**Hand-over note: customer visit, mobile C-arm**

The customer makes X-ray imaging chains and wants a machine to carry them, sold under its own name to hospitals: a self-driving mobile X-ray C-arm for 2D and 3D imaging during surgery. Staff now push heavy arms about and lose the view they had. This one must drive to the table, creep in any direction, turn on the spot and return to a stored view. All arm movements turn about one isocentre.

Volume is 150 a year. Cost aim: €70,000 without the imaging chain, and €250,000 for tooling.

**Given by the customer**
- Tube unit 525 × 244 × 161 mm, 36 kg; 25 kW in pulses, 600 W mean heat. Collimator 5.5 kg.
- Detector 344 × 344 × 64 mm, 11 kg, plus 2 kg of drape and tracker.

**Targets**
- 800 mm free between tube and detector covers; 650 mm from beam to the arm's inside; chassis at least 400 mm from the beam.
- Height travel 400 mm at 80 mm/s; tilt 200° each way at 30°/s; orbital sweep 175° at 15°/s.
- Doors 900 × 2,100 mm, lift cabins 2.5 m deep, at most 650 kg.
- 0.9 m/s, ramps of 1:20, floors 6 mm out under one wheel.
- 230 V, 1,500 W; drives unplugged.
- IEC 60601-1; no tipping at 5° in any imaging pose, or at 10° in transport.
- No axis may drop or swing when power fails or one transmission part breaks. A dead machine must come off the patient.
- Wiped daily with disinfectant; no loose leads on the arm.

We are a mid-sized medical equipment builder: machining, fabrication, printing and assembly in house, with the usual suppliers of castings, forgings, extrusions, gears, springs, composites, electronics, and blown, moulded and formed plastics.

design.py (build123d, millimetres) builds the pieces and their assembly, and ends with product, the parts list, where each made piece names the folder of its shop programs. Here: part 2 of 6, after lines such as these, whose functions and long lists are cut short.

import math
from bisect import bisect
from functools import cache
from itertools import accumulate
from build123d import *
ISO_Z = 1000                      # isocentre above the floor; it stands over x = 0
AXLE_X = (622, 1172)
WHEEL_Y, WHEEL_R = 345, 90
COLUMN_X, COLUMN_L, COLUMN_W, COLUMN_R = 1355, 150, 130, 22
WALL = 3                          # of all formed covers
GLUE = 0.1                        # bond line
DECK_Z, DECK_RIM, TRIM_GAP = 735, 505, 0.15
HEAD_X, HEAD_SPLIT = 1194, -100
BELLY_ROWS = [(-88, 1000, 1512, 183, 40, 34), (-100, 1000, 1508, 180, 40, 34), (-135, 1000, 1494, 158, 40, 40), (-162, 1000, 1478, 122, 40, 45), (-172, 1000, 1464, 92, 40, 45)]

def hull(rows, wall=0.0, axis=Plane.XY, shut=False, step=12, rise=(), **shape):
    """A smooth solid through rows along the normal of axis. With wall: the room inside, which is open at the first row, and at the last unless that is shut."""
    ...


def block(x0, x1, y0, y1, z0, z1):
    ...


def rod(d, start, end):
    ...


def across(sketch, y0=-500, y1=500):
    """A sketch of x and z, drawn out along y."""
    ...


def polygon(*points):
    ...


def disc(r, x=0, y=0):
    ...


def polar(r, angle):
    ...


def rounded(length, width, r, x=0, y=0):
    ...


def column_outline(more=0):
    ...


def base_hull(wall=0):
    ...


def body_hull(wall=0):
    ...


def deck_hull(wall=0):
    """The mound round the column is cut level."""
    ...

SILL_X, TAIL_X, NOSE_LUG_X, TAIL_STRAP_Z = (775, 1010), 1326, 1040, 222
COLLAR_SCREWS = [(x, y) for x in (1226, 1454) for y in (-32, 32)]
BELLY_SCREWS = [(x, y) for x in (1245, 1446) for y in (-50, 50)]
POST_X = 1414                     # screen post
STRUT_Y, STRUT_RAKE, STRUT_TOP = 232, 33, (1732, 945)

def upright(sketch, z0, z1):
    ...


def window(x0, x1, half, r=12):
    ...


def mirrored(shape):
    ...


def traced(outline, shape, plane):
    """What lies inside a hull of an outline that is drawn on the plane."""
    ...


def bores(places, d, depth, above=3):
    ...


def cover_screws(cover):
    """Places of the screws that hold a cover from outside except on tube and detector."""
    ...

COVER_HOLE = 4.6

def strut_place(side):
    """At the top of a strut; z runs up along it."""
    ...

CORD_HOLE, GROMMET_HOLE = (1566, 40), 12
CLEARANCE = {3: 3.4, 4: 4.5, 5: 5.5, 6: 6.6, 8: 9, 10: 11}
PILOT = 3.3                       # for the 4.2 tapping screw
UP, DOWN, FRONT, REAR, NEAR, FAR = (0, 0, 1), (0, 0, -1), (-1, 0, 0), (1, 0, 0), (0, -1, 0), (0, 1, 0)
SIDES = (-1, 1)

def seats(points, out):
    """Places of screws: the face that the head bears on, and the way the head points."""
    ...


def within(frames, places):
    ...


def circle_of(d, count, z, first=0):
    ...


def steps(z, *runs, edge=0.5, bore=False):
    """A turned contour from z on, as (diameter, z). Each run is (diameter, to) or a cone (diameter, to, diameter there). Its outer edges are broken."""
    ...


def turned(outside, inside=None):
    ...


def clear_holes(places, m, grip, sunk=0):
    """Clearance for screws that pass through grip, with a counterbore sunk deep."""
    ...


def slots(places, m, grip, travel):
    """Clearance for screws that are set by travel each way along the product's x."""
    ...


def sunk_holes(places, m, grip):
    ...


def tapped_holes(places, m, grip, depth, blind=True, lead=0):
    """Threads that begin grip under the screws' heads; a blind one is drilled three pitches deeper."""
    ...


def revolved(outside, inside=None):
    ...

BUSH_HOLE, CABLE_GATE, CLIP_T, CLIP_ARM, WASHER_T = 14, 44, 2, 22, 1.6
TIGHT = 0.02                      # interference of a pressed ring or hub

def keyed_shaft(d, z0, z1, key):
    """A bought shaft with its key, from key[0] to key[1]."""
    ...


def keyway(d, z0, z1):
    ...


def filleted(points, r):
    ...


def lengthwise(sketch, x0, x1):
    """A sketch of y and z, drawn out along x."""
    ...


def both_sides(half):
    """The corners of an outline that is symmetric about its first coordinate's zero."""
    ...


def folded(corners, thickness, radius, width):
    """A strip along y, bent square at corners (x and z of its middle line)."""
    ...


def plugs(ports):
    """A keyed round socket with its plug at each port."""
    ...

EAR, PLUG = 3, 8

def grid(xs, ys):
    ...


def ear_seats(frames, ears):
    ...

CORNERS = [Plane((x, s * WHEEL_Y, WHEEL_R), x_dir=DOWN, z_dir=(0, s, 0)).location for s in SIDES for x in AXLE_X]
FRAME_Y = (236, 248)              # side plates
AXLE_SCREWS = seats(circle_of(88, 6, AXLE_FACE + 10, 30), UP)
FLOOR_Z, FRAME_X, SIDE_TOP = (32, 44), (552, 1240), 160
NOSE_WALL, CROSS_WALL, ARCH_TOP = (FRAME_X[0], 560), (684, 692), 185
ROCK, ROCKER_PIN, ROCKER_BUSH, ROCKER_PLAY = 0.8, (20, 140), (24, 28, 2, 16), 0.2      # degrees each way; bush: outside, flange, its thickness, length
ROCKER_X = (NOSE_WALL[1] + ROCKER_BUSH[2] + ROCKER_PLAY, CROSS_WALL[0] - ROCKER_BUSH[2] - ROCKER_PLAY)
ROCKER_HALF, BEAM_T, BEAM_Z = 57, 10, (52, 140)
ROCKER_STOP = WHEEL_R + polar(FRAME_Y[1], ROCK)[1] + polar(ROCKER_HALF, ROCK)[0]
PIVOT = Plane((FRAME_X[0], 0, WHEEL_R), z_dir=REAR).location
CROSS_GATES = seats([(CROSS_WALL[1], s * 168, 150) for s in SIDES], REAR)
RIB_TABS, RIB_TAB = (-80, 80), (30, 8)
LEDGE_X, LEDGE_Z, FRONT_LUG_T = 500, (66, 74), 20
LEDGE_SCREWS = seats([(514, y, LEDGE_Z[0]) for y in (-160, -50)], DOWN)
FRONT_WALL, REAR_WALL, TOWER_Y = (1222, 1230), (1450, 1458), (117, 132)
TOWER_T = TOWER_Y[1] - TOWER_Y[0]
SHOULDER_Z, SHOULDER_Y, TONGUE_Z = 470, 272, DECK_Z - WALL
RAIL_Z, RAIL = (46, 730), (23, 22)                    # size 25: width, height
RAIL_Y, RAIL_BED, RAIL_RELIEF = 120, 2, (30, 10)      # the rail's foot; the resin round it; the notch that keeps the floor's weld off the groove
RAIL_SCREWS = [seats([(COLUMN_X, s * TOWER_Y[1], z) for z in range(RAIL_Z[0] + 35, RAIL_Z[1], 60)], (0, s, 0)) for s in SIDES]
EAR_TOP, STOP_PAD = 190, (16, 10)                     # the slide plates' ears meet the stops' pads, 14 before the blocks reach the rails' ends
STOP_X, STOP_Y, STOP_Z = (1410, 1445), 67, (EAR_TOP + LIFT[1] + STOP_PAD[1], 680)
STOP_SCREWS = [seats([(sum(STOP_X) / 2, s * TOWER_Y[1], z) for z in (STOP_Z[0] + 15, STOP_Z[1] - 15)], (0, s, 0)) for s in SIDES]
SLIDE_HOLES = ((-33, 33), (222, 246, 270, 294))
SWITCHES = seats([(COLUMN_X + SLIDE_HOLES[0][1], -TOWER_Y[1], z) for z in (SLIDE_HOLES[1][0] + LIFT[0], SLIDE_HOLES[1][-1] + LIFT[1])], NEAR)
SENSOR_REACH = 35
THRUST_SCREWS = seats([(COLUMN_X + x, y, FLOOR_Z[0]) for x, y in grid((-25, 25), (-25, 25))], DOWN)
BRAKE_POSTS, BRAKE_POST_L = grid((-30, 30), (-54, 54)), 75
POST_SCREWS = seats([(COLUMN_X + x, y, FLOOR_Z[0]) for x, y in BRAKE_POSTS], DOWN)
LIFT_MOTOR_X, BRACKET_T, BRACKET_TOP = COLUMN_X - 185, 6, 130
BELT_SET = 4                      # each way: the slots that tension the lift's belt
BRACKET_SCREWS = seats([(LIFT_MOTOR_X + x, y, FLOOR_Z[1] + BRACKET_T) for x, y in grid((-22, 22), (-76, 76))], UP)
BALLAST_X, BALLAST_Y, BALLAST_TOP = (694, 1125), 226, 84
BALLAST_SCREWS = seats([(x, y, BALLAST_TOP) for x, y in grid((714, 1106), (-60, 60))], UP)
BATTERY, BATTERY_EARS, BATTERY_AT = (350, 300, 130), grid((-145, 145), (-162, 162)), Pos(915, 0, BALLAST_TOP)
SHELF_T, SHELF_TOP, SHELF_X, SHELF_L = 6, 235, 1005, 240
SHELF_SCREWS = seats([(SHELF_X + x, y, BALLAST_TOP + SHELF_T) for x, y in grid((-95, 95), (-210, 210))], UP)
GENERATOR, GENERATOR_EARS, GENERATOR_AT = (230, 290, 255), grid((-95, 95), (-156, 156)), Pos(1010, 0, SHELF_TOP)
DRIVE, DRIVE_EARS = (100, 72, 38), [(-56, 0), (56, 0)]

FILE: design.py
DRIVES_AT = [Plane((FRONT_WALL[0], y, z), x_dir=top, z_dir=FRONT).location for z, top, ys in ((390, UP, (165, 70, -70, -165)), (540, UP, (-170,)), (540, DOWN, (-75, 75))) for y in ys]
POWER_UNIT, POWER_EARS, POWER_AT = (150, 300, 118), grid((-55, 55), (-162, 162)), Plane((REAR_WALL[1], 0, 345), x_dir=UP, z_dir=REAR).location
COMPUTER, COMPUTER_EARS, COMPUTER_AT = (180, 300, 105), grid((-70, 70), (-162, 162)), Plane((REAR_WALL[1], 0, 540), x_dir=UP, z_dir=REAR).location
CONVERTER, CONVERTER_EARS, CONVERTER_AT = (120, 70, 42), [(-66, 0), (66, 0)], Plane((1290, TOWER_Y[1], 540), x_dir=UP, z_dir=FAR).location
CONTACTOR, CONTACTOR_EARS, CONTACTOR_AT = (60, 50, 62), [(-36, 0), (36, 0)], Plane((1290, TOWER_Y[1], 385), x_dir=UP, z_dir=FAR).location
FUSES, FUSE_EARS, FUSES_AT = (70, 50, 44), [(-42, 0), (42, 0)], Plane((1290, TOWER_Y[1], 219), x_dir=UP, z_dir=FAR).location
SPLITTER, SPLITTER_EARS, SPLITTER_AT = (220, 44, 40), [(-116, 0), (116, 0)], Plane((FRONT_WALL[0], 0, 465), x_dir=UP, z_dir=FRONT).location
BACKUP, BACKUP_EARS, BACKUP_AT = (100, 60, 40), [(-56, 0), (56, 0)], Plane((1290, -TOWER_Y[1], 290), x_dir=UP, z_dir=NEAR).location
RADAR, RADAR_EARS = (60, 40, 14), [(-36, 0), (36, 0)]      # a proximity sensor that looks through the cover, along its z
RADAR_PORTS = seats([(x, RADAR[1] / 2, RADAR[2] / 2 + 0.5) for x in (-14, 14)], FAR)
RADARS_AT = [Plane(at, x_dir=Vector(UP).cross(Vector(out)), z_dir=out).location for at, out in
             (((REAR_WALL[1], 0, 145), REAR), ((890, -FRAME_Y[1], 100), NEAR), ((FRAME_X[0], 0, 125), FRONT), ((890, FRAME_Y[1], 100), FAR))]
SPLITTER_PORTS = seats([(x, y, SPLITTER[2]) for x, y in ((-80, 11), (-100, 11), (-100, -11), (-80, -11), (15, -11), (95, -11), (95, 11))], UP) + seats([(-SPLITTER[0] / 2, y, 24) for y in (11, -11)], FRONT)
BACKUP_PORT = seats([(BACKUP[0] / 2, -18, 28)], REAR)
FUSE_PORTS = seats([(FUSES[0] / 2, y, z) for y, z in ((-14, 34), (-14, 16), (14, 28), (14, 12))], REAR) + seats([(0, FUSES[1] / 2, 28)], FAR)
BATTERY_PORTS = seats([(BATTERY[0] / 2, y, 95) for y in (-100, -80, 60, 78, 100, 118, 138)], REAR)
GENERATOR_PORTS = seats([(GENERATOR[0] / 2, y, 60) for y in (-100, -80)], REAR) + seats([(100, y, GENERATOR[2]) for y in (40, 110)], UP) + seats([(40, -GENERATOR[1] / 2, 55)], NEAR)
DRIVE_PORTS = seats([(42, y, DRIVE[2]) for y in (-14, 14)], UP) + seats([(-DRIVE[0] / 2, y, 24) for y in (-16, 16)], FRONT) + seats([(-42, 0, DRIVE[2])], UP)
POWER_PORTS = seats([(-POWER_UNIT[0] / 2, -100, 50)], FRONT) + seats([(x, -POWER_UNIT[1] / 2, 60) for x in (-50, -32)], NEAR)
COMPUTER_PORTS = (seats([(COMPUTER[0] / 2, y, z) for y, z in ((-125, 50), (-125, 85), (125, 85))], REAR) + seats([(x, COMPUTER[1] / 2, z) for x, z in ((-60, 40), (50, 40), (50, 64))], FAR)
                  + seats([(x, -COMPUTER[1] / 2, z) for x, z in ((-20, 40), (-20, 64), (-45, 88))], NEAR))
CONVERTER_PORTS = seats([(-CONVERTER[0] / 2, 14, 28)], FRONT) + seats([(CONVERTER[0] / 2, y, 28) for y in (-12, 12)], REAR) + seats([(-54, 0, CONVERTER[2])], UP)
CONTACTOR_PORTS = seats([(-CONTACTOR[0] / 2, 14, z) for z in (28, 52)], FRONT) + seats([(0, CONTACTOR[1] / 2, 45)], FAR)
EARTH_AT = seats([(REAR_WALL[1], 120, 200)], REAR) + seats([(FRONT_WALL[0], 112, 672)], FRONT)
SIDE_UNIT_SCREWS = ear_seats([CONVERTER_AT], CONVERTER_EARS) + ear_seats([CONTACTOR_AT], CONTACTOR_EARS) + ear_seats([FUSES_AT], FUSE_EARS)
DRIVE_SCREWS = ear_seats(DRIVES_AT, DRIVE_EARS) + ear_seats([SPLITTER_AT], SPLITTER_EARS)
BOARD_PLUGS = [(x, 38) for x in (-54, -29, -4, 25, 53)] + [(x, -38) for x in (-54, -31, -14, 5, 28, 52)] + [(-29, 54), (8, 54), (-40, -54)]
BOARD, BOARD_HOLES, STANDOFF = (160, 130, 1.6), grid((-74, 74), (-59, 59)), 12
BOARD_AT = Plane((COLUMN_X - 15, -TOWER_Y[1] - STANDOFF, 450), x_dir=REAR, z_dir=NEAR).location
BOARD_FEET = within([BOARD_AT], seats([(x, y, -STANDOFF) for x, y in BOARD_HOLES], UP))
LUG_FOOT, LUG_T, POST_T = 6, 10, 15
SILL_SCREWS = seats([(x, -sum(FRAME_Y) / 2, SIDE_TOP + LUG_T) for x in (820, 955)], UP)
TAIL_SCREWS = seats([(x, y, SIDE_TOP + LUG_T) for x, y in ((1340, -182), (1420, -147))], UP)
PANEL_SCREWS = seats([(sum(w) / 2, 10 - SHOULDER_Y, SHOULDER_Z) for w in (FRONT_WALL, REAR_WALL)], UP)
COLLAR_Z, COLLAR_T = DECK_Z + 0.1, 4
COLLAR_SEATS = seats([(x, y, COLLAR_Z + COLLAR_T) for x, y in COLLAR_SCREWS], UP)
STRUT_FOOT, STRUT_SOCKET = -292, (20, 28)      # along the strut, from its top; bore and depth of the outrigger
STRUT_KEY = (5, 10, 3.5)          # the pin that clocks a strut: diameter, length, place under the shoulder
BELT_GATE, GATE_Z, LOOP_X = (96, 40), 635, 1257
FRONT_GATES = seats([(FRONT_WALL[0], s * y, z) for y, z in ((175, 290), (75, GATE_Z + 2)) for s in SIDES], FRONT)
REAR_GATES = seats([(REAR_WALL[0], y, z) for y, z in grid((-195, 195), (440, 655))], FRONT)
TOWER_GATE = seats([(LOOP_X + 8, -TOWER_Y[1], GATE_Z)], NEAR)
BRAKE_GATE = seats([(FRONT_WALL[0], -96, 136)], FRONT)
LOOP_CLIP, CORD_CLIP = (18, 16), 4      # near and far: each clip is the size of its bundle
LOOP_CLIPS = [Plane((LOOP_X + CLIP_ARM, s * (TOWER_Y[0] - CLIP_T), 520), x_dir=FRONT, z_dir=(0, -s, 0)).location for s in SIDES]
CORD_CLIP_AT = [Plane((REAR_WALL[1] + CLIP_T, CORD_HOLE[1], 652), x_dir=UP, z_dir=REAR).location]
GUSSET_T, STAY_Z = 8, (429, 441)
# The tube's heat goes with its coolant to a cooler that hangs under the rear stay. Its fans draw air from the open floor and blow it through the vents.
COOLER_X, COOLER_HALF, COOLER_Z = (1584, 1624), 150, (300, STAY_Z[0])
COOLER_SCREWS = seats([(x, y, STAY_Z[1]) for x, y in grid((1594, 1614), (-36.5, 36.5))], UP)
COOLER_PORTS = seats([(1598, -COOLER_HALF, z) for z in (410, 385)], NEAR) + seats([(1598, COOLER_HALF, 400)], FAR)


def opposite(places):
    """The same screws on the far side."""
    return [Plane((p.position.X, -p.position.Y, p.position.Z), z_dir=(Plane(p).z_dir.X, -Plane(p).z_dir.Y, Plane(p).z_dir.Z)).location for p in places]


def radar_holes(place, depth):
    return tapped_holes(ear_seats([place], RADAR_EARS), 4, EAR, depth, False)


def make_floor_plate():
    with BuildPart() as part:
        with BuildSketch(Plane.XY.offset(FLOOR_Z[0])):
            add(polygon(*((x, y) for y, x in both_sides([(FRAME_Y[0], CROSS_WALL[0]), (FRAME_Y[0], FRAME_X[1]), (150, 1320), (150, 1425)]))))
            add([disc(22, COLUMN_X, 0), *(window(x0, x1, 130, 25) for x0, x1 in ((760, 890), (930, 1060)))], mode=Mode.SUBTRACT)
        extrude(amount=FLOOR_Z[1] - FLOOR_Z[0])
        add(clear_holes(THRUST_SCREWS + POST_SCREWS, 6, 12), mode=Mode.SUBTRACT)
        add(tapped_holes(BRACKET_SCREWS, 6, BRACKET_T, 12, False) + tapped_holes(BALLAST_SCREWS, 10, BALLAST_TOP - FLOOR_Z[1], 12, False), mode=Mode.SUBTRACT)
    return part.part


SIDE_PLATES = [Location(), Pos(0, sum(FRAME_Y), 0)]


def axle_holes(k):
    return [rod(70, (AXLE_X[k], -300, WHEEL_R), (AXLE_X[k], 0, WHEEL_R)), *tapped_holes(within([CORNERS[k]], AXLE_SCREWS), 8, 10, 12, False)]


def make_side_plate():
    """Its arch over the rocker is the rocker's stop."""
    (x0, x1), z0 = FRAME_X, FLOOR_Z[0]
    outline = [(x0, ROCKER_STOP), (CROSS_WALL[0], ROCKER_STOP), (CROSS_WALL[0], z0), (x1, z0), (x1, SIDE_TOP), (790, SIDE_TOP), (730, ARCH_TOP), (x0 + 15, ARCH_TOP), (x0, ARCH_TOP - 15)]
    with BuildPart() as part:
        add(across(filleted(outline, 3), -FRAME_Y[1], -FRAME_Y[0]))
        add(axle_holes(1) + radar_holes(RADARS_AT[1], 12) + tapped_holes(SILL_SCREWS, 5, LUG_T, 12), mode=Mode.SUBTRACT)
    return part.part


def pivot_hole(d):
    return PIVOT * rod(d, (0, 0, 0), (0, 0, ROCKER_PIN[1]))


def make_nose_plate():
    with BuildPart() as part:
        add(block(*NOSE_WALL, -FRAME_Y[0], FRAME_Y[0], FLOOR_Z[1], ARCH_TOP - 15))
        add([pivot_hole(ROCKER_PIN[0] - TIGHT), *radar_holes(RADARS_AT[2], 8)], mode=Mode.SUBTRACT)
    return part.part


def make_nose_ledge():
    """The lower shells' front lugs lie on it."""
    with BuildPart() as part:
        add(upright(polygon(*((x, y) for y, x in both_sides([(175, LEDGE_X), (200, FRAME_X[0])]))), *LEDGE_Z))
        add(bores(LEDGE_SCREWS + opposite(LEDGE_SCREWS), COVER_HOLE, 8), mode=Mode.SUBTRACT)
    return part.part


def rib_tabs(x0, x1, play=0):
    return [block(x0, x1, y - RIB_TAB[0] / 2 - play, y + RIB_TAB[0] / 2 + play, ARCH_TOP - RIB_TAB[1] - play, ARCH_TOP) for y in RIB_TABS]


def make_cross_wall():
    with BuildPart() as part:
        add(block(*CROSS_WALL, -FRAME_Y[0], FRAME_Y[0], FLOOR_Z[1], ARCH_TOP))
        add([pivot_hole(ROCKER_PIN[0] - TIGHT), *bores(CROSS_GATES, CABLE_GATE, 8), *rib_tabs(*CROSS_WALL, 0.3)], mode=Mode.SUBTRACT)
    return part.part


ROCKER_BEAMS = [Location(), Pos(ROCKER_X[1] - ROCKER_X[0] - BEAM_T, 0, 0)]


def make_rocker_beam():
    with BuildPart() as part:
        add(block(ROCKER_X[0], ROCKER_X[0] + BEAM_T, -FRAME_Y[0], FRAME_Y[0], *BEAM_Z))
        add(pivot_hole(ROCKER_BUSH[0] - TIGHT), mode=Mode.SUBTRACT)
    return part.part


def make_rocker_end():
    with BuildPart() as part:
        add(across(rounded(ROCKER_X[1] - ROCKER_X[0], 2 * ROCKER_HALF, 6, AXLE_X[0], WHEEL_R), -FRAME_Y[1], -FRAME_Y[0]))
        add(axle_holes(0), mode=Mode.SUBTRACT)
    return part.part


def make_rocker_bush():
    outside, flange, thick, length = ROCKER_BUSH
    return revolved(steps(thick - length, (outside, 0), (flange, thick)), steps(thick - length, (ROCKER_PIN[0] + 0.05, thick), bore=True))


def wall_top(half):
    """The shoulders for the body panels and the tongue under the deck."""
    return [(SHOULDER_Y, SHOULDER_Z - 50), (SHOULDER_Y, SHOULDER_Z), (half, SHOULDER_Z), (half, 692 if half > 220 else 655), (150, 692), (44, 692), (44, TONGUE_Z)]


def make_front_wall():
    with BuildPart() as part:
        with BuildSketch() as outline:
            add(polygon(*both_sides([(FRAME_Y[0], FLOOR_Z[1]), (FRAME_Y[0], SIDE_TOP), (215, 200), (215, 340), *wall_top(215)])))
            add(rounded(*BELT_GATE, 8, 0, 106), mode=Mode.SUBTRACT)
        add(lengthwise(outline.sketch, *FRONT_WALL))
        add(tapped_holes(DRIVE_SCREWS, 4, EAR, 8, False), mode=Mode.SUBTRACT)
        add(wall_holes(0) + bores(FRONT_GATES, CABLE_GATE, 8) + bores(BRAKE_GATE, BUSH_HOLE, 8) + tapped_holes(EARTH_AT[1:], 5, 0, 8, False), mode=Mode.SUBTRACT)
    return part.part


def wall_holes(k):
    return tapped_holes([PANEL_SCREWS[k], *opposite([PANEL_SCREWS[k]])], 5, 0, 12) + tapped_holes(COLLAR_SEATS[2 * k:2 * k + 2], 5, COLLAR_Z - DECK_Z + COLLAR_T + WALL, 12)


def make_rear_wall():
    with BuildPart() as part:
        with BuildSketch() as outline:
            add(polygon(*both_sides([(145, 130), (215, 260), (215, 340), *wall_top(254)])))
            add(rounded(150, 90, 20, 0, 205), mode=Mode.SUBTRACT)
        add(lengthwise(outline.sketch, *REAR_WALL))
        add(tapped_holes(ear_seats([POWER_AT], POWER_EARS) + ear_seats([COMPUTER_AT], COMPUTER_EARS), 6, EAR, 8, False), mode=Mode.SUBTRACT)
        add(wall_holes(1) + radar_holes(RADARS_AT[0], 8) + bores(REAR_GATES, CABLE_GATE, 8) + tapped_holes(EARTH_AT[:1], 5, 0, 8, False) + tapped_holes(CORD_CLIP_AT, 5, CLIP_T, 8, False), mode=Mode.SUBTRACT)
    return part.part


def rail_groove(side):
    """Milled before welding, wide and deep enough for what the weld draws."""
    half = RAIL[0] / 2 + RAIL_BED
    return block(COLUMN_X - half, COLUMN_X + half, side * TOWER_Y[0], side * (RAIL_Y + RAIL_BED), FLOOR_Z[1] - 10, RAIL_Z[1] + 10)


def make_rail_bed():
    """The slide holds both rails parallel while the resin is poured round them; their screws are tightened when it has set, and it takes the side load off them."""
    with BuildPart() as part:
        add(FLANKS[0].inverse() * rail_groove(-1) & block(-20, 20, -TOWER_Y[1], 0, FLOOR_Z[1] + RAIL_RELIEF[1], RAIL_Z[1]))
        add(block(-RAIL[0] / 2, RAIL[0] / 2, -RAIL_Y, 0, *RAIL_Z), mode=Mode.SUBTRACT)
        add([FLANKS[0].inverse() * h for h in clear_holes(RAIL_SCREWS[0], 6, TOWER_T)], mode=Mode.SUBTRACT)
    return part.part


def tower_plate(side, holes):
    notch = [(COLUMN_X + x, z) for x, z in both_sides([(-RAIL_RELIEF[0] / 2, FLOOR_Z[1]), (-RAIL_RELIEF[0] / 2, FLOOR_Z[1] + RAIL_RELIEF[1])])]
    outline = polygon((FRONT_WALL[1], FLOOR_Z[1]), *notch, (1415, FLOOR_Z[1]), (REAR_WALL[0], 110), (REAR_WALL[0], 685), (1425, 685), (1412, RAIL_Z[1]), (1315, RAIL_Z[1]), (1295, 685), (FRONT_WALL[1], 685))
    with BuildPart() as part:
        add(across(outline, *sorted(side * y for y in TOWER_Y)))
        add(rail_groove(side), mode=Mode.SUBTRACT)
        add(clear_holes(RAIL_SCREWS[side > 0], 6, TOWER_T) + clear_holes(STOP_SCREWS[side > 0], 10, TOWER_T) + tapped_holes([LOOP_CLIPS[side > 0]], 5, CLIP_T, TOWER_T, False) + holes, mode=Mode.SUBTRACT)
    return part.part


def make_near_tower_plate():
    return tower_plate(-1, tapped_holes(BOARD_FEET, 3, 0, 8) + tapped_holes(ear_seats([BACKUP_AT], BACKUP_EARS), 4, EAR, 9) + tapped_holes(SWITCHES, 12, 0, TOWER_T, False) + bores(TOWER_GATE, CABLE_GATE, TOWER_T))


def make_far_tower_plate():
    return tower_plate(1, tapped_holes(SIDE_UNIT_SCREWS, 4, EAR, 9))


GUSSETS = [Location(), Pos(0, 0, 2 * SIDE_TOP - GUSSET_T) * Rot(180, 0, 0)]


def make_gusset():
    """Leads the overhang's moment from a tower plate into the side plate."""
    x, y = FRONT_WALL[1], -TOWER_Y[1]
    with BuildPart() as part:
        add(upright(polygon((x, y), (x, -FRAME_Y[0]), (x + 30, -FRAME_Y[0]), (REAR_WALL[0], y - 12), (REAR_WALL[0], y)), SIDE_TOP - GUSSET_T, SIDE_TOP))
        add(tapped_holes(TAIL_SCREWS, 5, LUG_T, GUSSET_T, False), mode=Mode.SUBTRACT)
    return part.part


def make_rear_stay():
    """Both body panels are screwed to its end."""
    with BuildPart() as part:
        add(upright(traced(polygon(*((x, y) for y, x in both_sides([(45, REAR_WALL[1]), (45, 1700)]))), body_hull(WALL + GLUE), Plane.XY.offset(STAY_Z[0])), *STAY_Z))
        add(upright(window(REAR_WALL[1] + 20, 1615, 28), *STAY_Z), mode=Mode.SUBTRACT)
        add(tapped_holes(cover_screws("panel"), 5, WALL, 14, lead=1) + clear_holes(COOLER_SCREWS, 5, STAY_Z[1] - STAY_Z[0]), mode=Mode.SUBTRACT)
    return part.part


def make_cooler():
    with BuildPart() as part:
        add(block(*COOLER_X, -COOLER_HALF, COOLER_HALF, *COOLER_Z))
        add([rod(112, (COOLER_X[0], y, sum(COOLER_Z) / 2 - 4), (COOLER_X[0] + 4, y, sum(COOLER_Z) / 2 - 4)) for y in (-65, 65)], mode=Mode.SUBTRACT)
        add(plugs(COOLER_PORTS))
        add(tapped_holes(COOLER_SCREWS, 5, STAY_Z[1] - STAY_Z[0], 9, False), mode=Mode.SUBTRACT)
    return part.part


OUTRIGGERS = [Location(), Pos(0, 2 * STRUT_Y, 0)]


def key_slot():
    d, _, under = STRUT_KEY
    return strut_place(-1) * block(-d / 2 - 0.02, d / 2 + 0.02, -22, 22, STRUT_FOOT - under - 3, STRUT_FOOT + 1)


def make_outrigger():
    """Carries a handle strut."""
    at, (bore, deep) = strut_place(-1), STRUT_SOCKET
    corner = lambda u, w: tuple((at * Pos(u, 0, STRUT_FOOT + w)).position)[::2]
    with BuildPart() as part:
        add(across(polygon((REAR_WALL[1], 615), corner(-17, -deep), corner(17, -deep), corner(17, 0), corner(-17, 0), (REAR_WALL[1], 682)), -STRUT_Y - 15, -STRUT_Y + 15))
        add([at * rod(bore, (0, 0, STRUT_FOOT), (0, 0, STRUT_FOOT - deep)), key_slot()], mode=Mode.SUBTRACT)
    return part.part


def make_ballast():
    with BuildPart() as part:
        add(upright(window(*BALLAST_X, BALLAST_Y, 15), FLOOR_Z[1], BALLAST_TOP))
        add(clear_holes(BALLAST_SCREWS, 10, BALLAST_TOP - FLOOR_Z[1]), mode=Mode.SUBTRACT)
        add(tapped_holes(ear_seats([BATTERY_AT], BATTERY_EARS), 8, EAR, 16) + tapped_holes(SHELF_SCREWS, 8, SHELF_T, 16), mode=Mode.SUBTRACT)
    return part.part


def hat(top, foot, half, toe, t):
    """Middle line of a hat section that stands on foot."""
    return both_sides([(-toe, foot + t / 2), (-half, foot + t / 2), (-half, top - t / 2)])


SHELF, SHELF_AT = hat(SHELF_TOP, BALLAST_TOP, 186, 224, SHELF_T), Pos(SHELF_X, 0, 0) * Rot(0, 0, 90)
BRACKET, BRACKET_AT = hat(BRACKET_TOP, FLOOR_Z[1], 52, 88, BRACKET_T), Pos(LIFT_MOTOR_X, 0, 0) * Rot(0, 0, 90)


def make_generator_shelf():
    with BuildPart() as part:
        add(folded(SHELF, SHELF_T, SHELF_T, SHELF_L))
        add([SHELF_AT.inverse() * h for h in clear_holes(SHELF_SCREWS, 8, SHELF_T) + tapped_holes(ear_seats([GENERATOR_AT], GENERATOR_EARS), 6, EAR, SHELF_T, False)], mode=Mode.SUBTRACT)
    return part.part


def make_sensor():
    """Inductive, M12 x 1; it is set 2 mm off the heads of the slide's screws, and opens as a head's edge comes under it, before the buffer."""
    return revolved(steps(-SENSOR_REACH, (12, 10), (8, 22)))


def make_standoff():
    with BuildPart() as part:
        with BuildSketch():
            RegularPolygon(2.75, 6, major_radius=False)
        extrude(amount=STANDOFF)
        add(rod(3, (0, 0, -6), (0, 0, 0)))
        add(rod(3, (0, 0, STANDOFF - 7), (0, 0, STANDOFF)), mode=Mode.SUBTRACT)
    return part.part


def make_safety_board():
    with BuildPart() as part:
        with BuildSketch():
            Rectangle(*BOARD[:2])
            with Locations(BOARD_HOLES):
                Circle(1.6, mode=Mode.SUBTRACT)
        extrude(amount=BOARD[2])
    return part.part


def make_mains_socket():
    return revolved([(23.8, -22), (23.8, 0), (32, 0), (32, 2), (29, 4)], [(0, -22), (0, -10), (19, -10), (19, 4)])


def make_power_button():
    """22 mm panel hole."""
    return revolved(steps(-30, (22, 0), (28, 2), (19, 3)))


def make_selector():
    """22 mm panel hole."""
    with BuildPart() as part:
        add(turned(steps(-30, (22, 0), (28, 2), (22, 5))))
        add(upright(rounded(22, 6, 2.5), 5, 16))
    return part.part


def pilots(places, depth=12):
    return bores(places, PILOT, WALL + depth, 0)


def turned_over(z, thick=LUG_T):
    """The near side, and the far one for a flat lug that lies on z."""
    return [Location(), Pos(0, 0, 2 * z + thick) * Rot(180, 0, 0)]


def make_sill_lug():
    """Bonded into the lower shell, and screwed down on the side plate."""
    with BuildPart() as part:
        add(upright(traced(rounded(165, 70, 4, 887.5, -267), base_hull(WALL + GLUE), Plane.XY.offset(SIDE_TOP + LUG_T)), SIDE_TOP, SIDE_TOP + LUG_T))
        add(clear_holes(SILL_SCREWS, 5, LUG_T), mode=Mode.SUBTRACT)
    return part.part


def make_front_lug():
    """Bonded into the lower shell's nose, and screwed to the ledge from below."""
    z = LEDGE_Z[1]
    with BuildPart() as part:
        add(upright(traced(rounded(70, 210, 4, 493, -120), base_hull(WALL + GLUE), Plane.XY.offset(z)), z, z + FRONT_LUG_T))
        add(bores(LEDGE_SCREWS, PILOT, 40), mode=Mode.SUBTRACT)
    return part.part


def make_tail_lug():
    """Bonded into the lower shell behind the wheel, and screwed down on the gusset."""
    with BuildPart() as part:
        add(upright(traced(rounded(110, 160, 4, 1381, -218), base_hull(WALL + GLUE), Plane.XY.offset(SIDE_TOP + LUG_T)), SIDE_TOP, SIDE_TOP + LUG_T))
        add(clear_holes(TAIL_SCREWS, 5, LUG_T), mode=Mode.SUBTRACT)
    return part.part


def make_tail_strap():
    """Bonded into the near shell; the far one is screwed to it."""
    with BuildPart() as part:
        add(block(1556, 1600, -60, 36, TAIL_STRAP_Z - 12, TAIL_STRAP_Z + 12))
        add(base_hull(WALL + GLUE), mode=Mode.INTERSECT)
        add(pilots(cover_screws("tail")), mode=Mode.SUBTRACT)
    return part.part


def make_nose_rib():
    """Bonded under the nose cover, it stands on the cross wall and takes a foot's weight."""
    x0, x1 = CROSS_WALL[0], CROSS_WALL[1] + 4
    with BuildPart() as part:
        add(block(x0, x1, -150, 150, ARCH_TOP, 300))
        add(base_hull(WALL + GLUE), mode=Mode.INTERSECT)
        add(rib_tabs(x0, x1))
        add(lengthwise(rounded(100, 40, 10, 0, ARCH_TOP + 12), x0, x1), mode=Mode.SUBTRACT)
    return part.part


NOSE_LUGS = [Location(), Pos(2 * NOSE_LUG_X, 0, 0) * Rot(0, 0, 180)]


def make_nose_lug():
    """Bonded into the lower shell; the nose cover is screwed to it."""
    outline = filleted([(-280, 204), (-244, 204), (-204, 266), (-204, 290), (-280, 290)], 4)
    with BuildPart() as part:
        add(lengthwise(traced(outline, base_hull(WALL + GLUE), Plane.YZ.offset(NOSE_LUG_X)), NOSE_LUG_X - POST_T / 2, NOSE_LUG_X + POST_T / 2))
        add(pilots(cover_screws("nose")[:1]), mode=Mode.SUBTRACT)
    return part.part


def make_panel_lug():
    """A rail bonded into the body panel; its slots slide under the shoulder screws on both walls."""
    outline = rounded(REAR_WALL[1] - FRONT_WALL[0] + 50, 70, 4, (REAR_WALL[1] + FRONT_WALL[0]) / 2, -18 - SHOULDER_Y)
    with BuildPart() as part:
        add(upright(traced(outline, body_hull(WALL + GLUE), Plane.XY.offset(SHOULDER_Z)), SHOULDER_Z, SHOULDER_Z + LUG_T))
        add([Pos(at.position) * upright(polygon(*both_sides([(3.3, -5), (3.3, 3), (6, 8)])), 0, LUG_T) for at in PANEL_SCREWS], mode=Mode.SUBTRACT)
    return part.part


def make_column_wiper():
    with BuildPart() as part:
        with BuildSketch(Plane.XY.offset(COLLAR_Z)):
            add(window(1216, 1466, 86, 36))
            add(Pos(COLUMN_X, 0) * column_outline(1), mode=Mode.SUBTRACT)
        extrude(amount=COLLAR_T)
        add(clear_holes(COLLAR_SEATS, 5, COLLAR_T), mode=Mode.SUBTRACT)
    return part.part


# ---------------------------------------------------------------- lift but for the column
COLUMN_Z, FOOT_T, CAP_T = (210, 870), 20, 20
PORTS = grid((-55, 55), (-45, 45))
# Each slide plate takes 1.1 kN m of the overhang. Eight M10 at 24 kN, into a steel nut plate, hold 1.2 by friction; two hardened dowels and the foot's lug on the plate's front ear hold 2.9 more.
SLIDE_T, COLUMN_WALL, NUT_PLATE, SLIDE_PIN = 20, 12, (82, 10), (12, 36)
SLIDE_Y, SLIDE_Z, SLIDE_W = (COLUMN_W / 2, 80), (90, 306), 106      # y: back, and floor of the blocks' channel
FOOT_LUG, GUIDE_GRIP = 60, 8      # where the lug ends, in front of the column's middle
GUIDE, GUIDE_Z = (48, 34.5, 84), (132, 264)           # size 25 block: width, height, length
GUIDE_HOLES = seats([(x, GUIDE_GRIP, z) for x, z in grid((-17.5, 17.5), (-17.5, 17.5))], FAR)
FLANKS = [Pos(COLUMN_X, 0, 0), Pos(COLUMN_X, 0, 0) * Rot(0, 0, 180)]      # the near side, turned round for the far one
GUIDES = [Pos(0, -SLIDE_Y[1], z) for z in GUIDE_Z]
SLIDE_SCREWS = seats([(x, -SLIDE_Y[0] - SLIDE_T, z) for x, z in grid(*SLIDE_HOLES)], NEAR)
SLIDE_PINS = seats([(0, COLUMN_WALL + NUT_PLATE[1] - COLUMN_W / 2, z) for z in SLIDE_HOLES[1][::3]], NEAR)
FOOT_SCREWS = seats([(x, y, COLUMN_Z[0] - FOOT_T + 11) for x, y in PORTS], DOWN)
CAP_SEATS = seats([(x, y, COLUMN_Z[1] + CAP_T - 11) for x, y in PORTS], UP)
FOOT_Z, FOOT_BOSS = COLUMN_Z[0] - FOOT_T, (84, 230)      # boss: diameter, top
NUT_FACE, NUT_TOP, NUT_RECESS, LEAD = 212, 275, 64, 5
SCREW_TOP, SCREW_GUARD = 710, (45, 40, 760)           # guard tube: outside, bore, top
NUT_SCREWS = seats(circle_of(51, 4, NUT_FACE - 10, 45), DOWN)
HARNESS_Z, LOOP_Z = 290, 190      # the gate in the column, and the foot of the cables' loop
HARNESS_GATE = seats([(-COLUMN_L / 2, 0, HARNESS_Z)], FRONT)
HARNESS_CLIP, HARNESS_ARM, HARNESS_SPACER = 23, 25, 10
HARNESS_CLIP_AT = [Plane((-COLUMN_L / 2 - HARNESS_SPACER - CLIP_T, -HARNESS_ARM, HARNESS_Z - 53), x_dir=FAR, z_dir=FRONT).location]
PULLEY_Z, LIFT_TEETH, BELT_5M = (96, 116), (20, 60), (15, 3.8)
THRUST_FLANGE, THRUST_NUT_Z = 22, (28, 39)              # FK20 and its locknut M20 x 1
BRAKE_PLATE_Z = (FLOOR_Z[1] + BRAKE_POST_L, FLOOR_Z[1] + BRAKE_POST_L + 5)
BRAKE_D, BRAKE_TOP = 94, 145
BRAKE_SCREWS = seats(circle_of(78, 3, BRAKE_PLATE_Z[0]), DOWN)
BRAKE_PLATE_SCREWS = seats([(x, y, BRAKE_PLATE_Z[1]) for x, y in BRAKE_POSTS], UP)
BRAKE_PORT = within([Rot(0, 0, 30)], seats([(-BRAKE_D / 2, 0, 136)], FRONT))
SERVO_SCREWS = seats([(x, y, 8) for x, y, _ in circle_of(70, 4, 0, 45)], UP)
SERVO_PORT = seats([(0, 0, 150)], UP)
LIFT_MOTOR_AT = Pos(LIFT_MOTOR_X, 0, BRACKET_TOP)
PULLEY_HUB, PULLEY_WASHER = 10, (5.5, 18, 2)            # the motor pulley's hub, which reaches the shaft's shoulder; DIN 440
PULLEY_SCREW = seats([(0, 0, PULLEY_Z[0] - PULLEY_WASHER[2] - BRACKET_TOP)], DOWN)
SCALE_X, SCALE_W, SCALE_Z, SCALE_T = 10, 28, (330, 826), 0.5
COLUMN_SEAM = (51, 1.5, 1)        # the lines down each flank: place, width, depth
TICK, TICK_DEEP = 1, 0.3


def pulley_d(teeth):
    return teeth * 5 / math.pi - 1.14      # HTD 5M


def column_section():
    inner = COLUMN_W / 2 - COLUMN_WALL
    with BuildSketch() as section:
        add(column_outline())
        add(filleted(both_sides([(45, -inner), (45, -33), (69, -33), (69, 33), (45, 33), (45, inner)]), 4), mode=Mode.SUBTRACT)
        with Locations(PORTS):
            Circle(4.25, mode=Mode.SUBTRACT)
        with GridLocations(2 * COLUMN_SEAM[0], COLUMN_W, 2, 2):
            Rectangle(COLUMN_SEAM[1], 2 * COLUMN_SEAM[2], mode=Mode.SUBTRACT)
    return section.sketch


def make_column():
    with BuildPart() as part:
        add(upright(column_section(), *COLUMN_Z))
        add(tapped_holes(FOOT_SCREWS + CAP_SEATS, 10, 9, 24, False), mode=Mode.SUBTRACT)
        faces = [Location(), Rot(0, 0, 180)]
        add(clear_holes(within(faces, SLIDE_SCREWS), 10, SLIDE_T + COLUMN_WALL) + bores(within(faces, SLIDE_PINS), SLIDE_PIN[0], 0, SLIDE_PIN[1]), mode=Mode.SUBTRACT)
        add(bores(HARNESS_GATE, CABLE_GATE, 15) + tapped_holes(HARNESS_CLIP_AT, 5, CLIP_T + HARNESS_SPACER, 6, False), mode=Mode.SUBTRACT)
    return part.part


def foot_outline():
    """A lug on each side stands on a slide plate's front ear."""
    with BuildSketch() as outline:
        add(column_outline(-0.5))
        add(window(0.5 - COLUMN_L / 2, -FOOT_LUG, SLIDE_Y[0] + SLIDE_T, 2))
        fillet([v for v in outline.vertices() if abs(v.X + FOOT_LUG) < 0.01 and abs(v.Y) < SLIDE_Y[0]], 4.2)
    return outline.sketch


def make_column_foot():
    """The ball nut sits up in its boss, which leaves room for the brake."""
    d, top = FOOT_BOSS
    with BuildPart() as part:
        add(upright(foot_outline(), FOOT_Z, COLUMN_Z[0]))
        add(rod(d, (0, 0, COLUMN_Z[0]), (0, 0, top)))
        add(turned([(NUT_RECESS, FOOT_Z), (NUT_RECESS, NUT_FACE), (41, NUT_FACE), (41, top)]), mode=Mode.SUBTRACT)
        add(clear_holes(FOOT_SCREWS, 10, 9, 11) + tapped_holes(NUT_SCREWS, 6, 10, top - NUT_FACE, False), mode=Mode.SUBTRACT)
    return part.part


def make_screw_guard():
    """Keeps the cables in the column off the turning screw."""
    outside, bore, top = SCREW_GUARD
    return revolved([(outside, FOOT_BOSS[1]), (outside, top)], [(bore, FOOT_BOSS[1]), (bore, top)])


def guide_channel():
    """Its walls take the side load: each block is pushed against its loaded wall before it is screwed tight."""
    return block(-GUIDE[0] / 2 - 0.1, GUIDE[0] / 2 + 0.1, -SLIDE_Y[0] - SLIDE_T, -SLIDE_Y[1], SLIDE_Z[0] - 12, SLIDE_Z[1] + 12)

def make_slide_plate():
    with BuildPart() as part:
        add(across(filleted(both_sides([(COLUMN_L / 2, SLIDE_Z[0]), (COLUMN_L / 2, EAR_TOP), (SLIDE_W / 2, EAR_TOP), (SLIDE_W / 2, SLIDE_Z[1])]), 3), -SLIDE_Y[0] - SLIDE_T, -SLIDE_Y[0]))
        add(guide_channel(), mode=Mode.SUBTRACT)
        add(clear_holes(within(GUIDES, GUIDE_HOLES), 6, GUIDE_GRIP, SLIDE_Y[1] - SLIDE_Y[0] - GUIDE_GRIP) + clear_holes(SLIDE_SCREWS, 10, SLIDE_T) + bores(SLIDE_PINS, SLIDE_PIN[0], 0, SLIDE_PIN[1] + 2), mode=Mode.SUBTRACT)
    return part.part


def make_nut_plate():
    (width, thick), y = NUT_PLATE, COLUMN_WALL - COLUMN_W / 2
    with BuildPart() as part:
        add(across(rounded(width, SLIDE_Z[1] - COLUMN_Z[0], 3, 0, (SLIDE_Z[1] + COLUMN_Z[0]) / 2), y, y + thick))
        add(tapped_holes(SLIDE_SCREWS, 10, SLIDE_T + COLUMN_WALL, thick, False) + bores(SLIDE_PINS, SLIDE_PIN[0], 0, thick), mode=Mode.SUBTRACT)
    return part.part


def rail_section(play=0):
    w, h = RAIL[0] / 2 + play, RAIL[1] + play
    return polygon(*both_sides([(w, -play), (w, 6), (w - 3, 9), (w - 3, 12), (w, 15), (w, h)]))


def make_rail():
    with BuildPart() as part:
        add(upright(Pos(0, -RAIL_Y) * rail_section(), *RAIL_Z))
        add([FLANKS[0].inverse() * h for h in tapped_holes(RAIL_SCREWS[0], 6, 12, 12, False)], mode=Mode.SUBTRACT)
    return part.part


def make_guide_block():
    width, height, length = GUIDE
    with BuildPart() as part:
        add(block(-width / 2, width / 2, -height, 0, -29, 29))
        add(block(-width / 2 + 0.5, width / 2 - 0.5, -height, -1, -length / 2, length / 2))
        add(upright(Pos(0, SLIDE_Y[1] - RAIL_Y) * rail_section(0.03), -length, length), mode=Mode.SUBTRACT)
        add(tapped_holes(GUIDE_HOLES, 6, 8, 9, False), mode=Mode.SUBTRACT)
    return part.part


LIFT_STOPS = [Location(), Pos(0, TOWER_Y[0] + STOP_Y, 0)]
STOP_PADS = [Pos(COLUMN_X + (COLUMN_L + SLIDE_W) / 4 + 1, s * (STOP_Y + STOP_PAD[0] / 2), STOP_Z[0]) for s in SIDES]


def make_lift_stop():
    """It lies flat on the tower plate, and takes the drive's peak force."""
    with BuildPart() as part:
        add(block(*STOP_X, -TOWER_Y[0], -STOP_Y, *STOP_Z))
        add(tapped_holes(STOP_SCREWS[0], 10, TOWER_T, TOWER_Y[0] - STOP_Y, False), mode=Mode.SUBTRACT)
    return part.part


def make_pad(d, height):
    return revolved([(d, -height), (d, 0)])


def make_ball_screw():
    """The locknut clamps bearings, pulley and brake hub against its shoulder."""
    with BuildPart() as part:
        add(keyed_shaft(20, THRUST_NUT_Z[0] - 1, BRAKE_TOP + 1, (PULLEY_Z[0] + 3, BRAKE_TOP - 3)))
        add(turned(steps(BRAKE_TOP, (25, SCREW_TOP), edge=1)))
    return part.part


def make_ball_nut():
    with BuildPart() as part:
        add(turned(steps(NUT_FACE - 10, (62, NUT_FACE), (39.95, NUT_TOP)), [(25.06, NUT_FACE - 10), (25.06, NUT_TOP)]))
        add(clear_holes(NUT_SCREWS, 6, 10), mode=Mode.SUBTRACT)
    return part.part


def make_thrust_housing():
    with BuildPart() as part:
        add(upright(rounded(68, 68, 6), FLOOR_Z[1], FLOOR_Z[1] + THRUST_FLANGE))
        add(turned(steps(FLOOR_Z[1], (57, PULLEY_Z[0] - 0.5))))
        add(turned([(34.06, FLOOR_Z[1]), (34.06, 56), (40.06, 56), (40.06, 84), (34.06, 84), (34.06, PULLEY_Z[0])]), mode=Mode.SUBTRACT)
        add([FLANKS[0].inverse() * h for h in clear_holes(THRUST_SCREWS, 6, 12 + THRUST_FLANGE)], mode=Mode.SUBTRACT)
    return part.part


def make_thrust_sleeve():
    low = THRUST_NUT_Z[1]
    return revolved([(34, low), (34, 56.03), (40, 56.03), (40, 83.97), (34, 83.97), (34, PULLEY_Z[0])], [(20, low), (20, PULLEY_Z[0])])


def make_brake_plate():
    """Its tongue covers the belt under the cables' loop."""
    with BuildPart() as part:
        with BuildSketch(Plane.XY.offset(BRAKE_PLATE_Z[0])):
            RectangleRounded(BRAKE_D + 2, 124, 10)
            add(window(FRONT_WALL[1] + 3 - COLUMN_X, 0, 46, 6))
            Circle(20, mode=Mode.SUBTRACT)
        extrude(amount=BRAKE_PLATE_Z[1] - BRAKE_PLATE_Z[0])
        add(clear_holes(BRAKE_PLATE_SCREWS, 6, 5) + sunk_holes(BRAKE_SCREWS, 5, 5), mode=Mode.SUBTRACT)
    return part.part


def make_screw_brake():
    """Springs apply it. It holds the lift without the belt, and its encoder tells the drive when the belt slips or breaks."""
    with BuildPart() as part:
        add(turned(steps(BRAKE_PLATE_Z[1], (BRAKE_D, BRAKE_TOP)), [(34.06, BRAKE_PLATE_Z[1]), (34.06, 129), (70.06, 129), (70.06, 135), (34.06, 135), (34.06, BRAKE_TOP)]))
        add(plugs(BRAKE_PORT))
        add(tapped_holes(BRAKE_SCREWS, 5, 5, 10, False), mode=Mode.SUBTRACT)
    return part.part


def make_brake_rotor():
    with BuildPart() as part:
        add(turned([(34, PULLEY_Z[1]), (34, 129.03), (70, 129.03), (70, 134.97), (34, 134.97), (34, BRAKE_TOP)], [(20, PULLEY_Z[1]), (20, BRAKE_TOP)]))
        add(keyway(20, PULLEY_Z[1], BRAKE_TOP), mode=Mode.SUBTRACT)
    return part.part


def make_pulley(d, bore, z0, z1, width, hub=0):
    a, b = (z0 + z1 - width) / 2 - 1, (z0 + z1 + width) / 2 + 1
    with BuildPart() as part:
        add(turned([(d - 4, z0), (d - 4, a - 1), (d + 6, a - 1), (d + 6, a), (d, a), (d, b), (d + 6, b), (d + 6, b + 1), (d - 4, b + 1), (d - 4, z1 + hub)], [(bore, z0), (bore, z1 + hub)]))
        add(keyway(bore, z0, z1 + hub), mode=Mode.SUBTRACT)
    return part.part


def make_lift_belt():
    def round_both(more):
        small, large = (pulley_d(n) / 2 + more for n in LIFT_TEETH)
        turn = math.degrees(math.acos((small - large) / (COLUMN_X - LIFT_MOTOR_X)))
        a, b = ([Vector(x, 0) + Vector(polar(r, s * turn)) for s in SIDES] for x, r in ((LIFT_MOTOR_X, small), (COLUMN_X, large)))
        return Face(Wire([Edge.make_three_point_arc(a[0], (LIFT_MOTOR_X - small, 0), a[1]), Edge.make_line(a[1], b[1]), Edge.make_three_point_arc(b[1], (COLUMN_X + large, 0), b[0]), Edge.make_line(b[0], a[0])]))

    with BuildPart() as part:
        with BuildSketch(Plane.XY.offset((sum(PULLEY_Z) - BELT_5M[0]) / 2)):
            add(round_both(BELT_5M[1] / 2))
            add(round_both(0.02), mode=Mode.SUBTRACT)
        extrude(amount=BELT_5M[0])
    return part.part


def make_lift_motor():
    """400 W servo: 60 flange, 50 pilot, 70 bolt circle, 14 shaft."""
    with BuildPart() as part:
        add(upright(rounded(60, 60, 4), 0, 8))
        add(turned(steps(-3, (50, 0), (58, 88), (55, 91), (58, 128), (52, 150))))
        add(plugs(SERVO_PORT))
        add([rod(14.1, (0, 0, -3), (0, 0, 40)), *clear_holes(SERVO_SCREWS, 5, 8)], mode=Mode.SUBTRACT)
    return part.part


def make_lift_motor_shaft():
    """14 with a key and an M5 centre hole (DIN 332). The pulley slides on, and a screw draws it against the shoulder."""
    end, shoulder = PULLEY_Z[0] - BRACKET_TOP, PULLEY_Z[1] + PULLEY_HUB - BRACKET_TOP
    with BuildPart() as part:
        add(keyed_shaft(14, end + 0.5, 39.9, (end + 3, shoulder - 5)))
        add(turned([(20, shoulder), (20, -3.1)]))
        add(tapped_holes(PULLEY_SCREW, 5, PULLEY_WASHER[2] + 0.5, 12.5, False), mode=Mode.SUBTRACT)
    return part.part


def make_motor_bracket():
    with BuildPart() as part:
        add(folded(BRACKET, BRACKET_T, BRACKET_T, 76))
        add(rod(50.4, (0, 0, BRACKET_TOP - 10), (0, 0, BRACKET_TOP)), mode=Mode.SUBTRACT)
        add([BRACKET_AT.inverse() * h for h in slots(BRACKET_SCREWS, 6, BRACKET_T, BELT_SET) + tapped_holes(within([LIFT_MOTOR_AT], SERVO_SCREWS), 5, 8, BRACKET_T, False)], mode=Mode.SUBTRACT)
    return part.part


HEIGHT_SCALE_AT = Plane((COLUMN_X + SCALE_X, -COLUMN_W / 2, 0), x_dir=REAR, z_dir=NEAR).location
HEIGHT_TICKS = [((-w, z), (w, z)) for k, z in enumerate(range(807, SCALE_Z[0], -25)) for w in [10 if k % 4 == 0 else 5]]


def tick_cuts(ticks, top):
    return [upright(Plane(Vector(a), x_dir=Vector(b) - Vector(a), z_dir=UP) * polygon((0, -TICK / 2), (math.dist(a, b), -TICK / 2), (math.dist(a, b), TICK / 2), (0, TICK / 2)), top - TICK_DEEP, top) for a, b in ticks]


def make_height_scale():
    with BuildPart() as part:
        add(block(-SCALE_W / 2, SCALE_W / 2, *SCALE_Z, 0, SCALE_T))
        add(tick_cuts(HEIGHT_TICKS, SCALE_T), mode=Mode.SUBTRACT)
    return part.part


# ---------------------------------------------------------------- handle
STRUTS = [strut_place(s) for s in SIDES]
SENSOR_HALF, BAR_AT, BAR_D, BAR_BORE, ELBOW_L = 7, 44, 34, 26, 42
STRUT_SEAT = STRUT_FOOT - STRUT_SOCKET[1]               # the washer and the nut M16 x 1.5 lie under it
STRUT = steps(STRUT_SEAT - 14, (16, STRUT_SEAT - 1), (13.8, STRUT_SEAT + 2), (STRUT_SOCKET[0] - 0.03, STRUT_FOOT), (25, -SENSOR_HALF))
STRUT_PIN = seats([(0, -4.5, STRUT_FOOT - STRUT_KEY[2])], NEAR)
SENSOR_SPIGOT, SENSOR_SCREW = (16, 24), seats([(0, -11.6, -22)], NEAR)      # the screw clocks the sensor in line with the pin and the elbow's screw
STRUT_BORE, STRUT_SINK = 8, 11.1      # the countersink, 1 over the screw's head
ELBOWS = [STRUTS[0], STRUTS[1] * Rot(0, 0, 180)]
ELBOW_SCREW = seats([(0, -16.5, 16)], NEAR)
BAR_PLACE = Pos((STRUTS[0] * Pos(0, STRUT_Y, BAR_AT)).position)
BAR_HALF = STRUT_Y - ELBOW_L
POD = (-58, 23, 84, -22, 22)      # x from, to, half width, z from, to
POD_SCREW, BAR_BUSH = seats([(0, 50, POD[3])], DOWN), seats([(-BAR_D / 2, -40, 0)], FRONT)
LID_GRIP = 4.5
LID_SCREWS = seats([(-40, y, POD[4] - LID_GRIP) for y in (-68, 68)], DOWN)
STOP_AT = Plane((POD[0], 0, 0), z_dir=FRONT).location


def make_strut():
    with BuildPart() as part:
        add(turned(STRUT, [(STRUT_BORE, STRUT[0][1]), (STRUT_BORE, STRUT[-1][1])]))
        add(rod(SENSOR_SPIGOT[0], (0, 0, 0), (0, 0, -SENSOR_HALF - SENSOR_SPIGOT[1] - 2)), mode=Mode.SUBTRACT)
        add([SENSOR_SCREW[0] * turned([(CLEARANCE[4], -5), (CLEARANCE[4], -2.3), (STRUT_SINK, 1)]), *bores(STRUT_PIN, STRUT_KEY[0], 2, 6)], mode=Mode.SUBTRACT)
    return part.part


FAIRING_TOP, FAIRING_LIP = -SENSOR_HALF - 0.5, 0.5      # the lip that lies on the deck is rounded
FAIRING_ROWS = [(-305, -58, 50, 32, 99, 99), (-262, -46, 40, 27, 99, 99), (-232, -34, 32, 23.5, 99, 99), (-150, -27, 27, 21, 99, 99), (FAIRING_TOP, -20, 20, 18.6, 99, 99)]


@cache
def fairing_hull(wall=0):
    return hull(FAIRING_ROWS, wall, shut=True, step=20)


@cache
def make_near_strut_fairing():
    with BuildPart() as part:
        add(fairing_hull())
        add(fairing_hull(2.2), mode=Mode.SUBTRACT)
        add(turned([(28.6, -18), (29, FAIRING_TOP - 1)]))
        add(turned([(25.3, -19), (25.1, FAIRING_TOP)]), mode=Mode.SUBTRACT)
        add(STRUTS[0].inverse() * deck_hull(-0.2), mode=Mode.SUBTRACT)
        fillet(part.faces().sort_by(Axis.Z)[0].outer_wire().edges(), FAIRING_LIP)
    return part.part


def make_far_strut_fairing():
    return mirrored(make_near_strut_fairing())


def make_force_sensor():
    low = -SENSOR_HALF - SENSOR_SPIGOT[1]
    with BuildPart() as part:
        add(turned(steps(low, (SENSOR_SPIGOT[0] - 0.03, -SENSOR_HALF), (38, SENSOR_HALF), (22, 23)), [(7, low), (7, 23)]))
        add(tapped_holes(ELBOW_SCREW, 4, 5, 7, False) + tapped_holes(SENSOR_SCREW, 4, 3.5, 5.5, False), mode=Mode.SUBTRACT)
    return part.part


def make_grip_sensor():
    """Capacitive, with the bar as its electrode: the handle drives only while it is held"""
    with BuildPart() as part:
        add(block(-30, -12, 18, 42, -8, 8))
        add(rod(BAR_D + 2 * GLUE, (0, 0, 0), (0, 50, 0)), mode=Mode.SUBTRACT)
    return part.part


def make_elbow():
    with BuildPart() as part:
        with BuildLine() as path:
            FilletPolyline((0, 0, SENSOR_HALF), (0, 0, BAR_AT), (0, ELBOW_L, BAR_AT), radius=20)
        for d, mode in ((37, Mode.ADD), (12, Mode.SUBTRACT)):
            with BuildSketch(Plane.XY.offset(SENSOR_HALF)):
                Circle(d / 2)
            sweep(path=path.line, mode=mode)
        add(Plane((0, ELBOW_L, BAR_AT), z_dir=FAR) * turned(steps(-1, (BAR_BORE - 0.2, 25)), [(12, -1), (12, 25)]))
        add(rod(22.3, (0, 0, 0), (0, 0, 23.5)), mode=Mode.SUBTRACT)
        add([ELBOW_SCREW[0] * turned([(4.5, -8), (4.5, 0), (8.5, 0), (8.5, 5)])], mode=Mode.SUBTRACT)
    return part.part


def make_handle_bar():
    with BuildPart() as part:
        add(rod(BAR_D, (0, -BAR_HALF, 0), (0, BAR_HALF, 0)))
        add([rod(BAR_BORE, (0, -BAR_HALF, 0), (0, BAR_HALF, 0)), *bores(BAR_BUSH, BUSH_HOLE, BAR_D / 2), *tapped_holes(POD_SCREW, 4, 4, 6, False)], mode=Mode.SUBTRACT)
    return part.part


def make_handle_pod():
    x0, x1, half, z0, z1 = POD
    with BuildPart() as part:
        add(upright(window(x0, x1, half, 16), z0, z1))
        fillet(part.faces().sort_by(Axis.Z)[0].edges(), 7)
        add(upright(window(x0 + 2.5, x1 - 2.5, half - 2.5, 13.5), z0 + 4, z1), mode=Mode.SUBTRACT)
        add([at * rod(14, (0, 0, -LID_GRIP), (0, 0, z1 - z0 - 7)) for at in LID_SCREWS] + [rod(12, (0, 50, z0 + 1), (0, 50, -12))])
        add([at * turned([(COVER_HOLE, -LID_GRIP), (COVER_HOLE, 0), (9, 0), (9, 50)]) for at in LID_SCREWS], mode=Mode.SUBTRACT)
        add([rod(BAR_D + 0.2, (0, -100, 0), (0, 100, 0)), STOP_AT * rod(22.3, (0, 0, 1), (0, 0, -4)), *clear_holes(POD_SCREW, 4, 8)], mode=Mode.SUBTRACT)
    return part.part


def make_pod_lid():
    x0, x1, half, _, z = POD
    with BuildPart() as part:
        add(upright(window(x0 - 4, x1 + 3, half + 14, 20), z, z + 10))
        fillet(part.faces().sort_by(Axis.Z)[-1].edges(), 5)
        add(upright(window(x0 + 4, x1 - 4, half - 26, 8), z, z + 7.5), mode=Mode.SUBTRACT)
        add(bores(LID_SCREWS, PILOT, 13.4, -LID_GRIP), mode=Mode.SUBTRACT)
    return part.part


def make_stop_button():
    """22 mm panel hole."""
    return revolved(steps(-32, (22, 0), (30, 3), (16, 8), (31, 15), (31, 19, 22)))


def make_stop_nut():
    return revolved(steps(-8.5, (29, -2.5)), [(22, -8.5), (22, -2.5)])


CLIP_Z, CLIP_EYE = -140, (34, -88)


def make_cord_clip():
    """Round the far strut; the hand control's cord runs through its eye."""
    plane, field = Plane.XY.offset(CLIP_Z - 5), disc(60)
    with BuildPart() as part:
        with BuildSketch(plane):
            add([traced(field, fairing_hull(-4.5), plane), filleted([(-8, -15), (26, -92), (42, -84), (18, -10)], 4), disc(12, *CLIP_EYE)])
            add([traced(field, fairing_hull(-0.05), plane), disc(6.5, *CLIP_EYE)], mode=Mode.SUBTRACT)
        extrude(amount=6)
    return part.part


# ---------------------------------------------------------------- head and angulation
# From here on, sizes are measured from the isocentre.
ISO = Pos(0, 0, ISO_Z)
ON_AXIS = Plane((0, 0, 0), x_dir=FAR, z_dir=REAR).location      # for turned pieces: their z is the product's x
CAP_Z = (COLUMN_Z[1] - ISO_Z, COLUMN_Z[1] + CAP_T - ISO_Z)
CAP_X, FOOT_HALF, CAP_GATE_X = (1218, 1480), 108, 1394
CAP_BUSH, CAP_EARTH = seats([(CAP_GATE_X, 0, CAP_Z[1])], UP), seats([(1365, -60, CAP_Z[1])], UP)
HOUSING_X, BARREL_R, FOOT_TOP, EAR_T = (1222, 1342), 85, -88, 16
TAPER = (90, 140, 32)             # 32018
CUP_SEAT = TAPER[1] - TIGHT
MODULE, WHEEL_TEETH, PINION_TEETH, BACKLASH = 2, 110, 20, 0.1
GEAR_X, PINION_X = (1188, 1213), (1187, 1215)
PINION_AT = polar(MODULE * (WHEEL_TEETH + PINION_TEETH) / 2, 45)
GEARMOTOR_AT = Pos(0, *PINION_AT) * ON_AXIS
GEARMOTOR_FACE = HOUSING_X[0] + EAR_T
GEARMOTOR_SCREWS = seats(circle_of(70, 4, HOUSING_X[0]), DOWN)
# A bridge holds the pinion's outer end in a bearing, which takes two thirds of the tooth load: 6.6 kN at the drive's peak, of 9.1 static. The gearbox is left 0.9 kN in holding the C, and 3.1 at the peak.
PINION_BEARING, PINION_HUB = (32, 58, 13), (1173, 1186)      # 60/32-2RS
PINION_BRIDGE_AT = GEARMOTOR_AT * Rot(0, 0, 45)              # its x points away from the wheel
PINION_BRIDGE, PINION_BRIDGE_X, EAR_R = (32, 35, 57, 36), (1171, PINION_HUB[1], HOUSING_X[0]), 58      # width, legs from and to, radius round the bearing; front, back of the plate, feet
PINION_BRIDGE_SCREWS = seats([(6, s * 46, PINION_BRIDGE_X[0] + 9) for s in SIDES], DOWN)
PINION_BRIDGE_PINS, PINION_BRIDGE_GRIP = seats([(-9.5, s * 46, HOUSING_X[0]) for s in SIDES], DOWN), HOUSING_X[0] - PINION_BRIDGE_X[0] - 9
GEARMOTOR_PORT, ENCODER_PORT = seats([(0, -29, 1405)], NEAR), seats([(-58, 0, 1378)], UP)
HOUSING_SCREWS = seats([(x, y, FOOT_TOP - 2) for x, y in grid((1256, 1322), (-96, 96))], UP)
ENCODER_SCREWS = seats([(HOUSING_X[1] + 4, y, 0) for y in (-76.5, 76.5)], REAR)
FLANGE_X, ENCODER_X = (1130, 1160), 1363
SHAFT = steps(FLANGE_X[1] - 6, (89.95, FLANGE_X[1]), (170, GEAR_X[0]), (110 + TIGHT, HOUSING_X[0]), (TAPER[0] + TIGHT, HOUSING_X[1] - 4), (87, HOUSING_X[1] + 2), (90, ENCODER_X), (75 + TIGHT, 1378))
SHAFT_BORE = steps(FLANGE_X[1] - 6, (60, 1378), edge=1, bore=True)
FLANGE_SCREWS = seats(circle_of(140, 8, FLANGE_X[0], 22.5), DOWN)
SLIP_X = (1268, SHAFT[-1][1], 1394)      # the slip ring: front of its rotor, the shaft's end, back of its stator
SLIP_SCREWS, SLIP_ARM_SCREW = seats(circle_of(67.5, 3, SLIP_X[1] + 4, 60), UP), seats([(58, 0, SLIP_X[1] + 12)], UP)
BELLY_FLOOR = BELLY_ROWS[-1][0]
BELLY_SEATS = seats([(x, y, BELLY_FLOOR) for x, y in BELLY_SCREWS], DOWN)
BELLY_SPACER, FACE_SPACER = CAP_Z[0] - BELLY_FLOOR - WALL, CAP_X[0] - HEAD_X
FACE_T = 10
FACE_SCREWS = seats([(HEAD_X - FACE_T, y, sum(CAP_Z) / 2) for y in (-78, 78)], FRONT)
MAST_T, MAST_X, MAST_TOP, MAST_W = 6, 1442.5, 163, 72
MAST = [(1384, MAST_TOP - MAST_T / 2), (MAST_X, MAST_TOP - MAST_T / 2), (MAST_X, CAP_Z[1] + MAST_T / 2), (CAP_X[1], CAP_Z[1] + MAST_T / 2)]
MAST_SCREWS = seats([(1468, y, CAP_Z[1] + MAST_T) for y in (-20, 20)], UP)
SWIVEL_SCREWS, MAST_BUSH = (seats([(POST_X, y, MAST_TOP - MAST_T) for y in ys], DOWN) for ys in ((-14, 14), (0,)))
BLOCK_SCREWS = seats([(MAST_X + MAST_T / 2 + 6, 0, z) for z in (24, 56)], REAR)
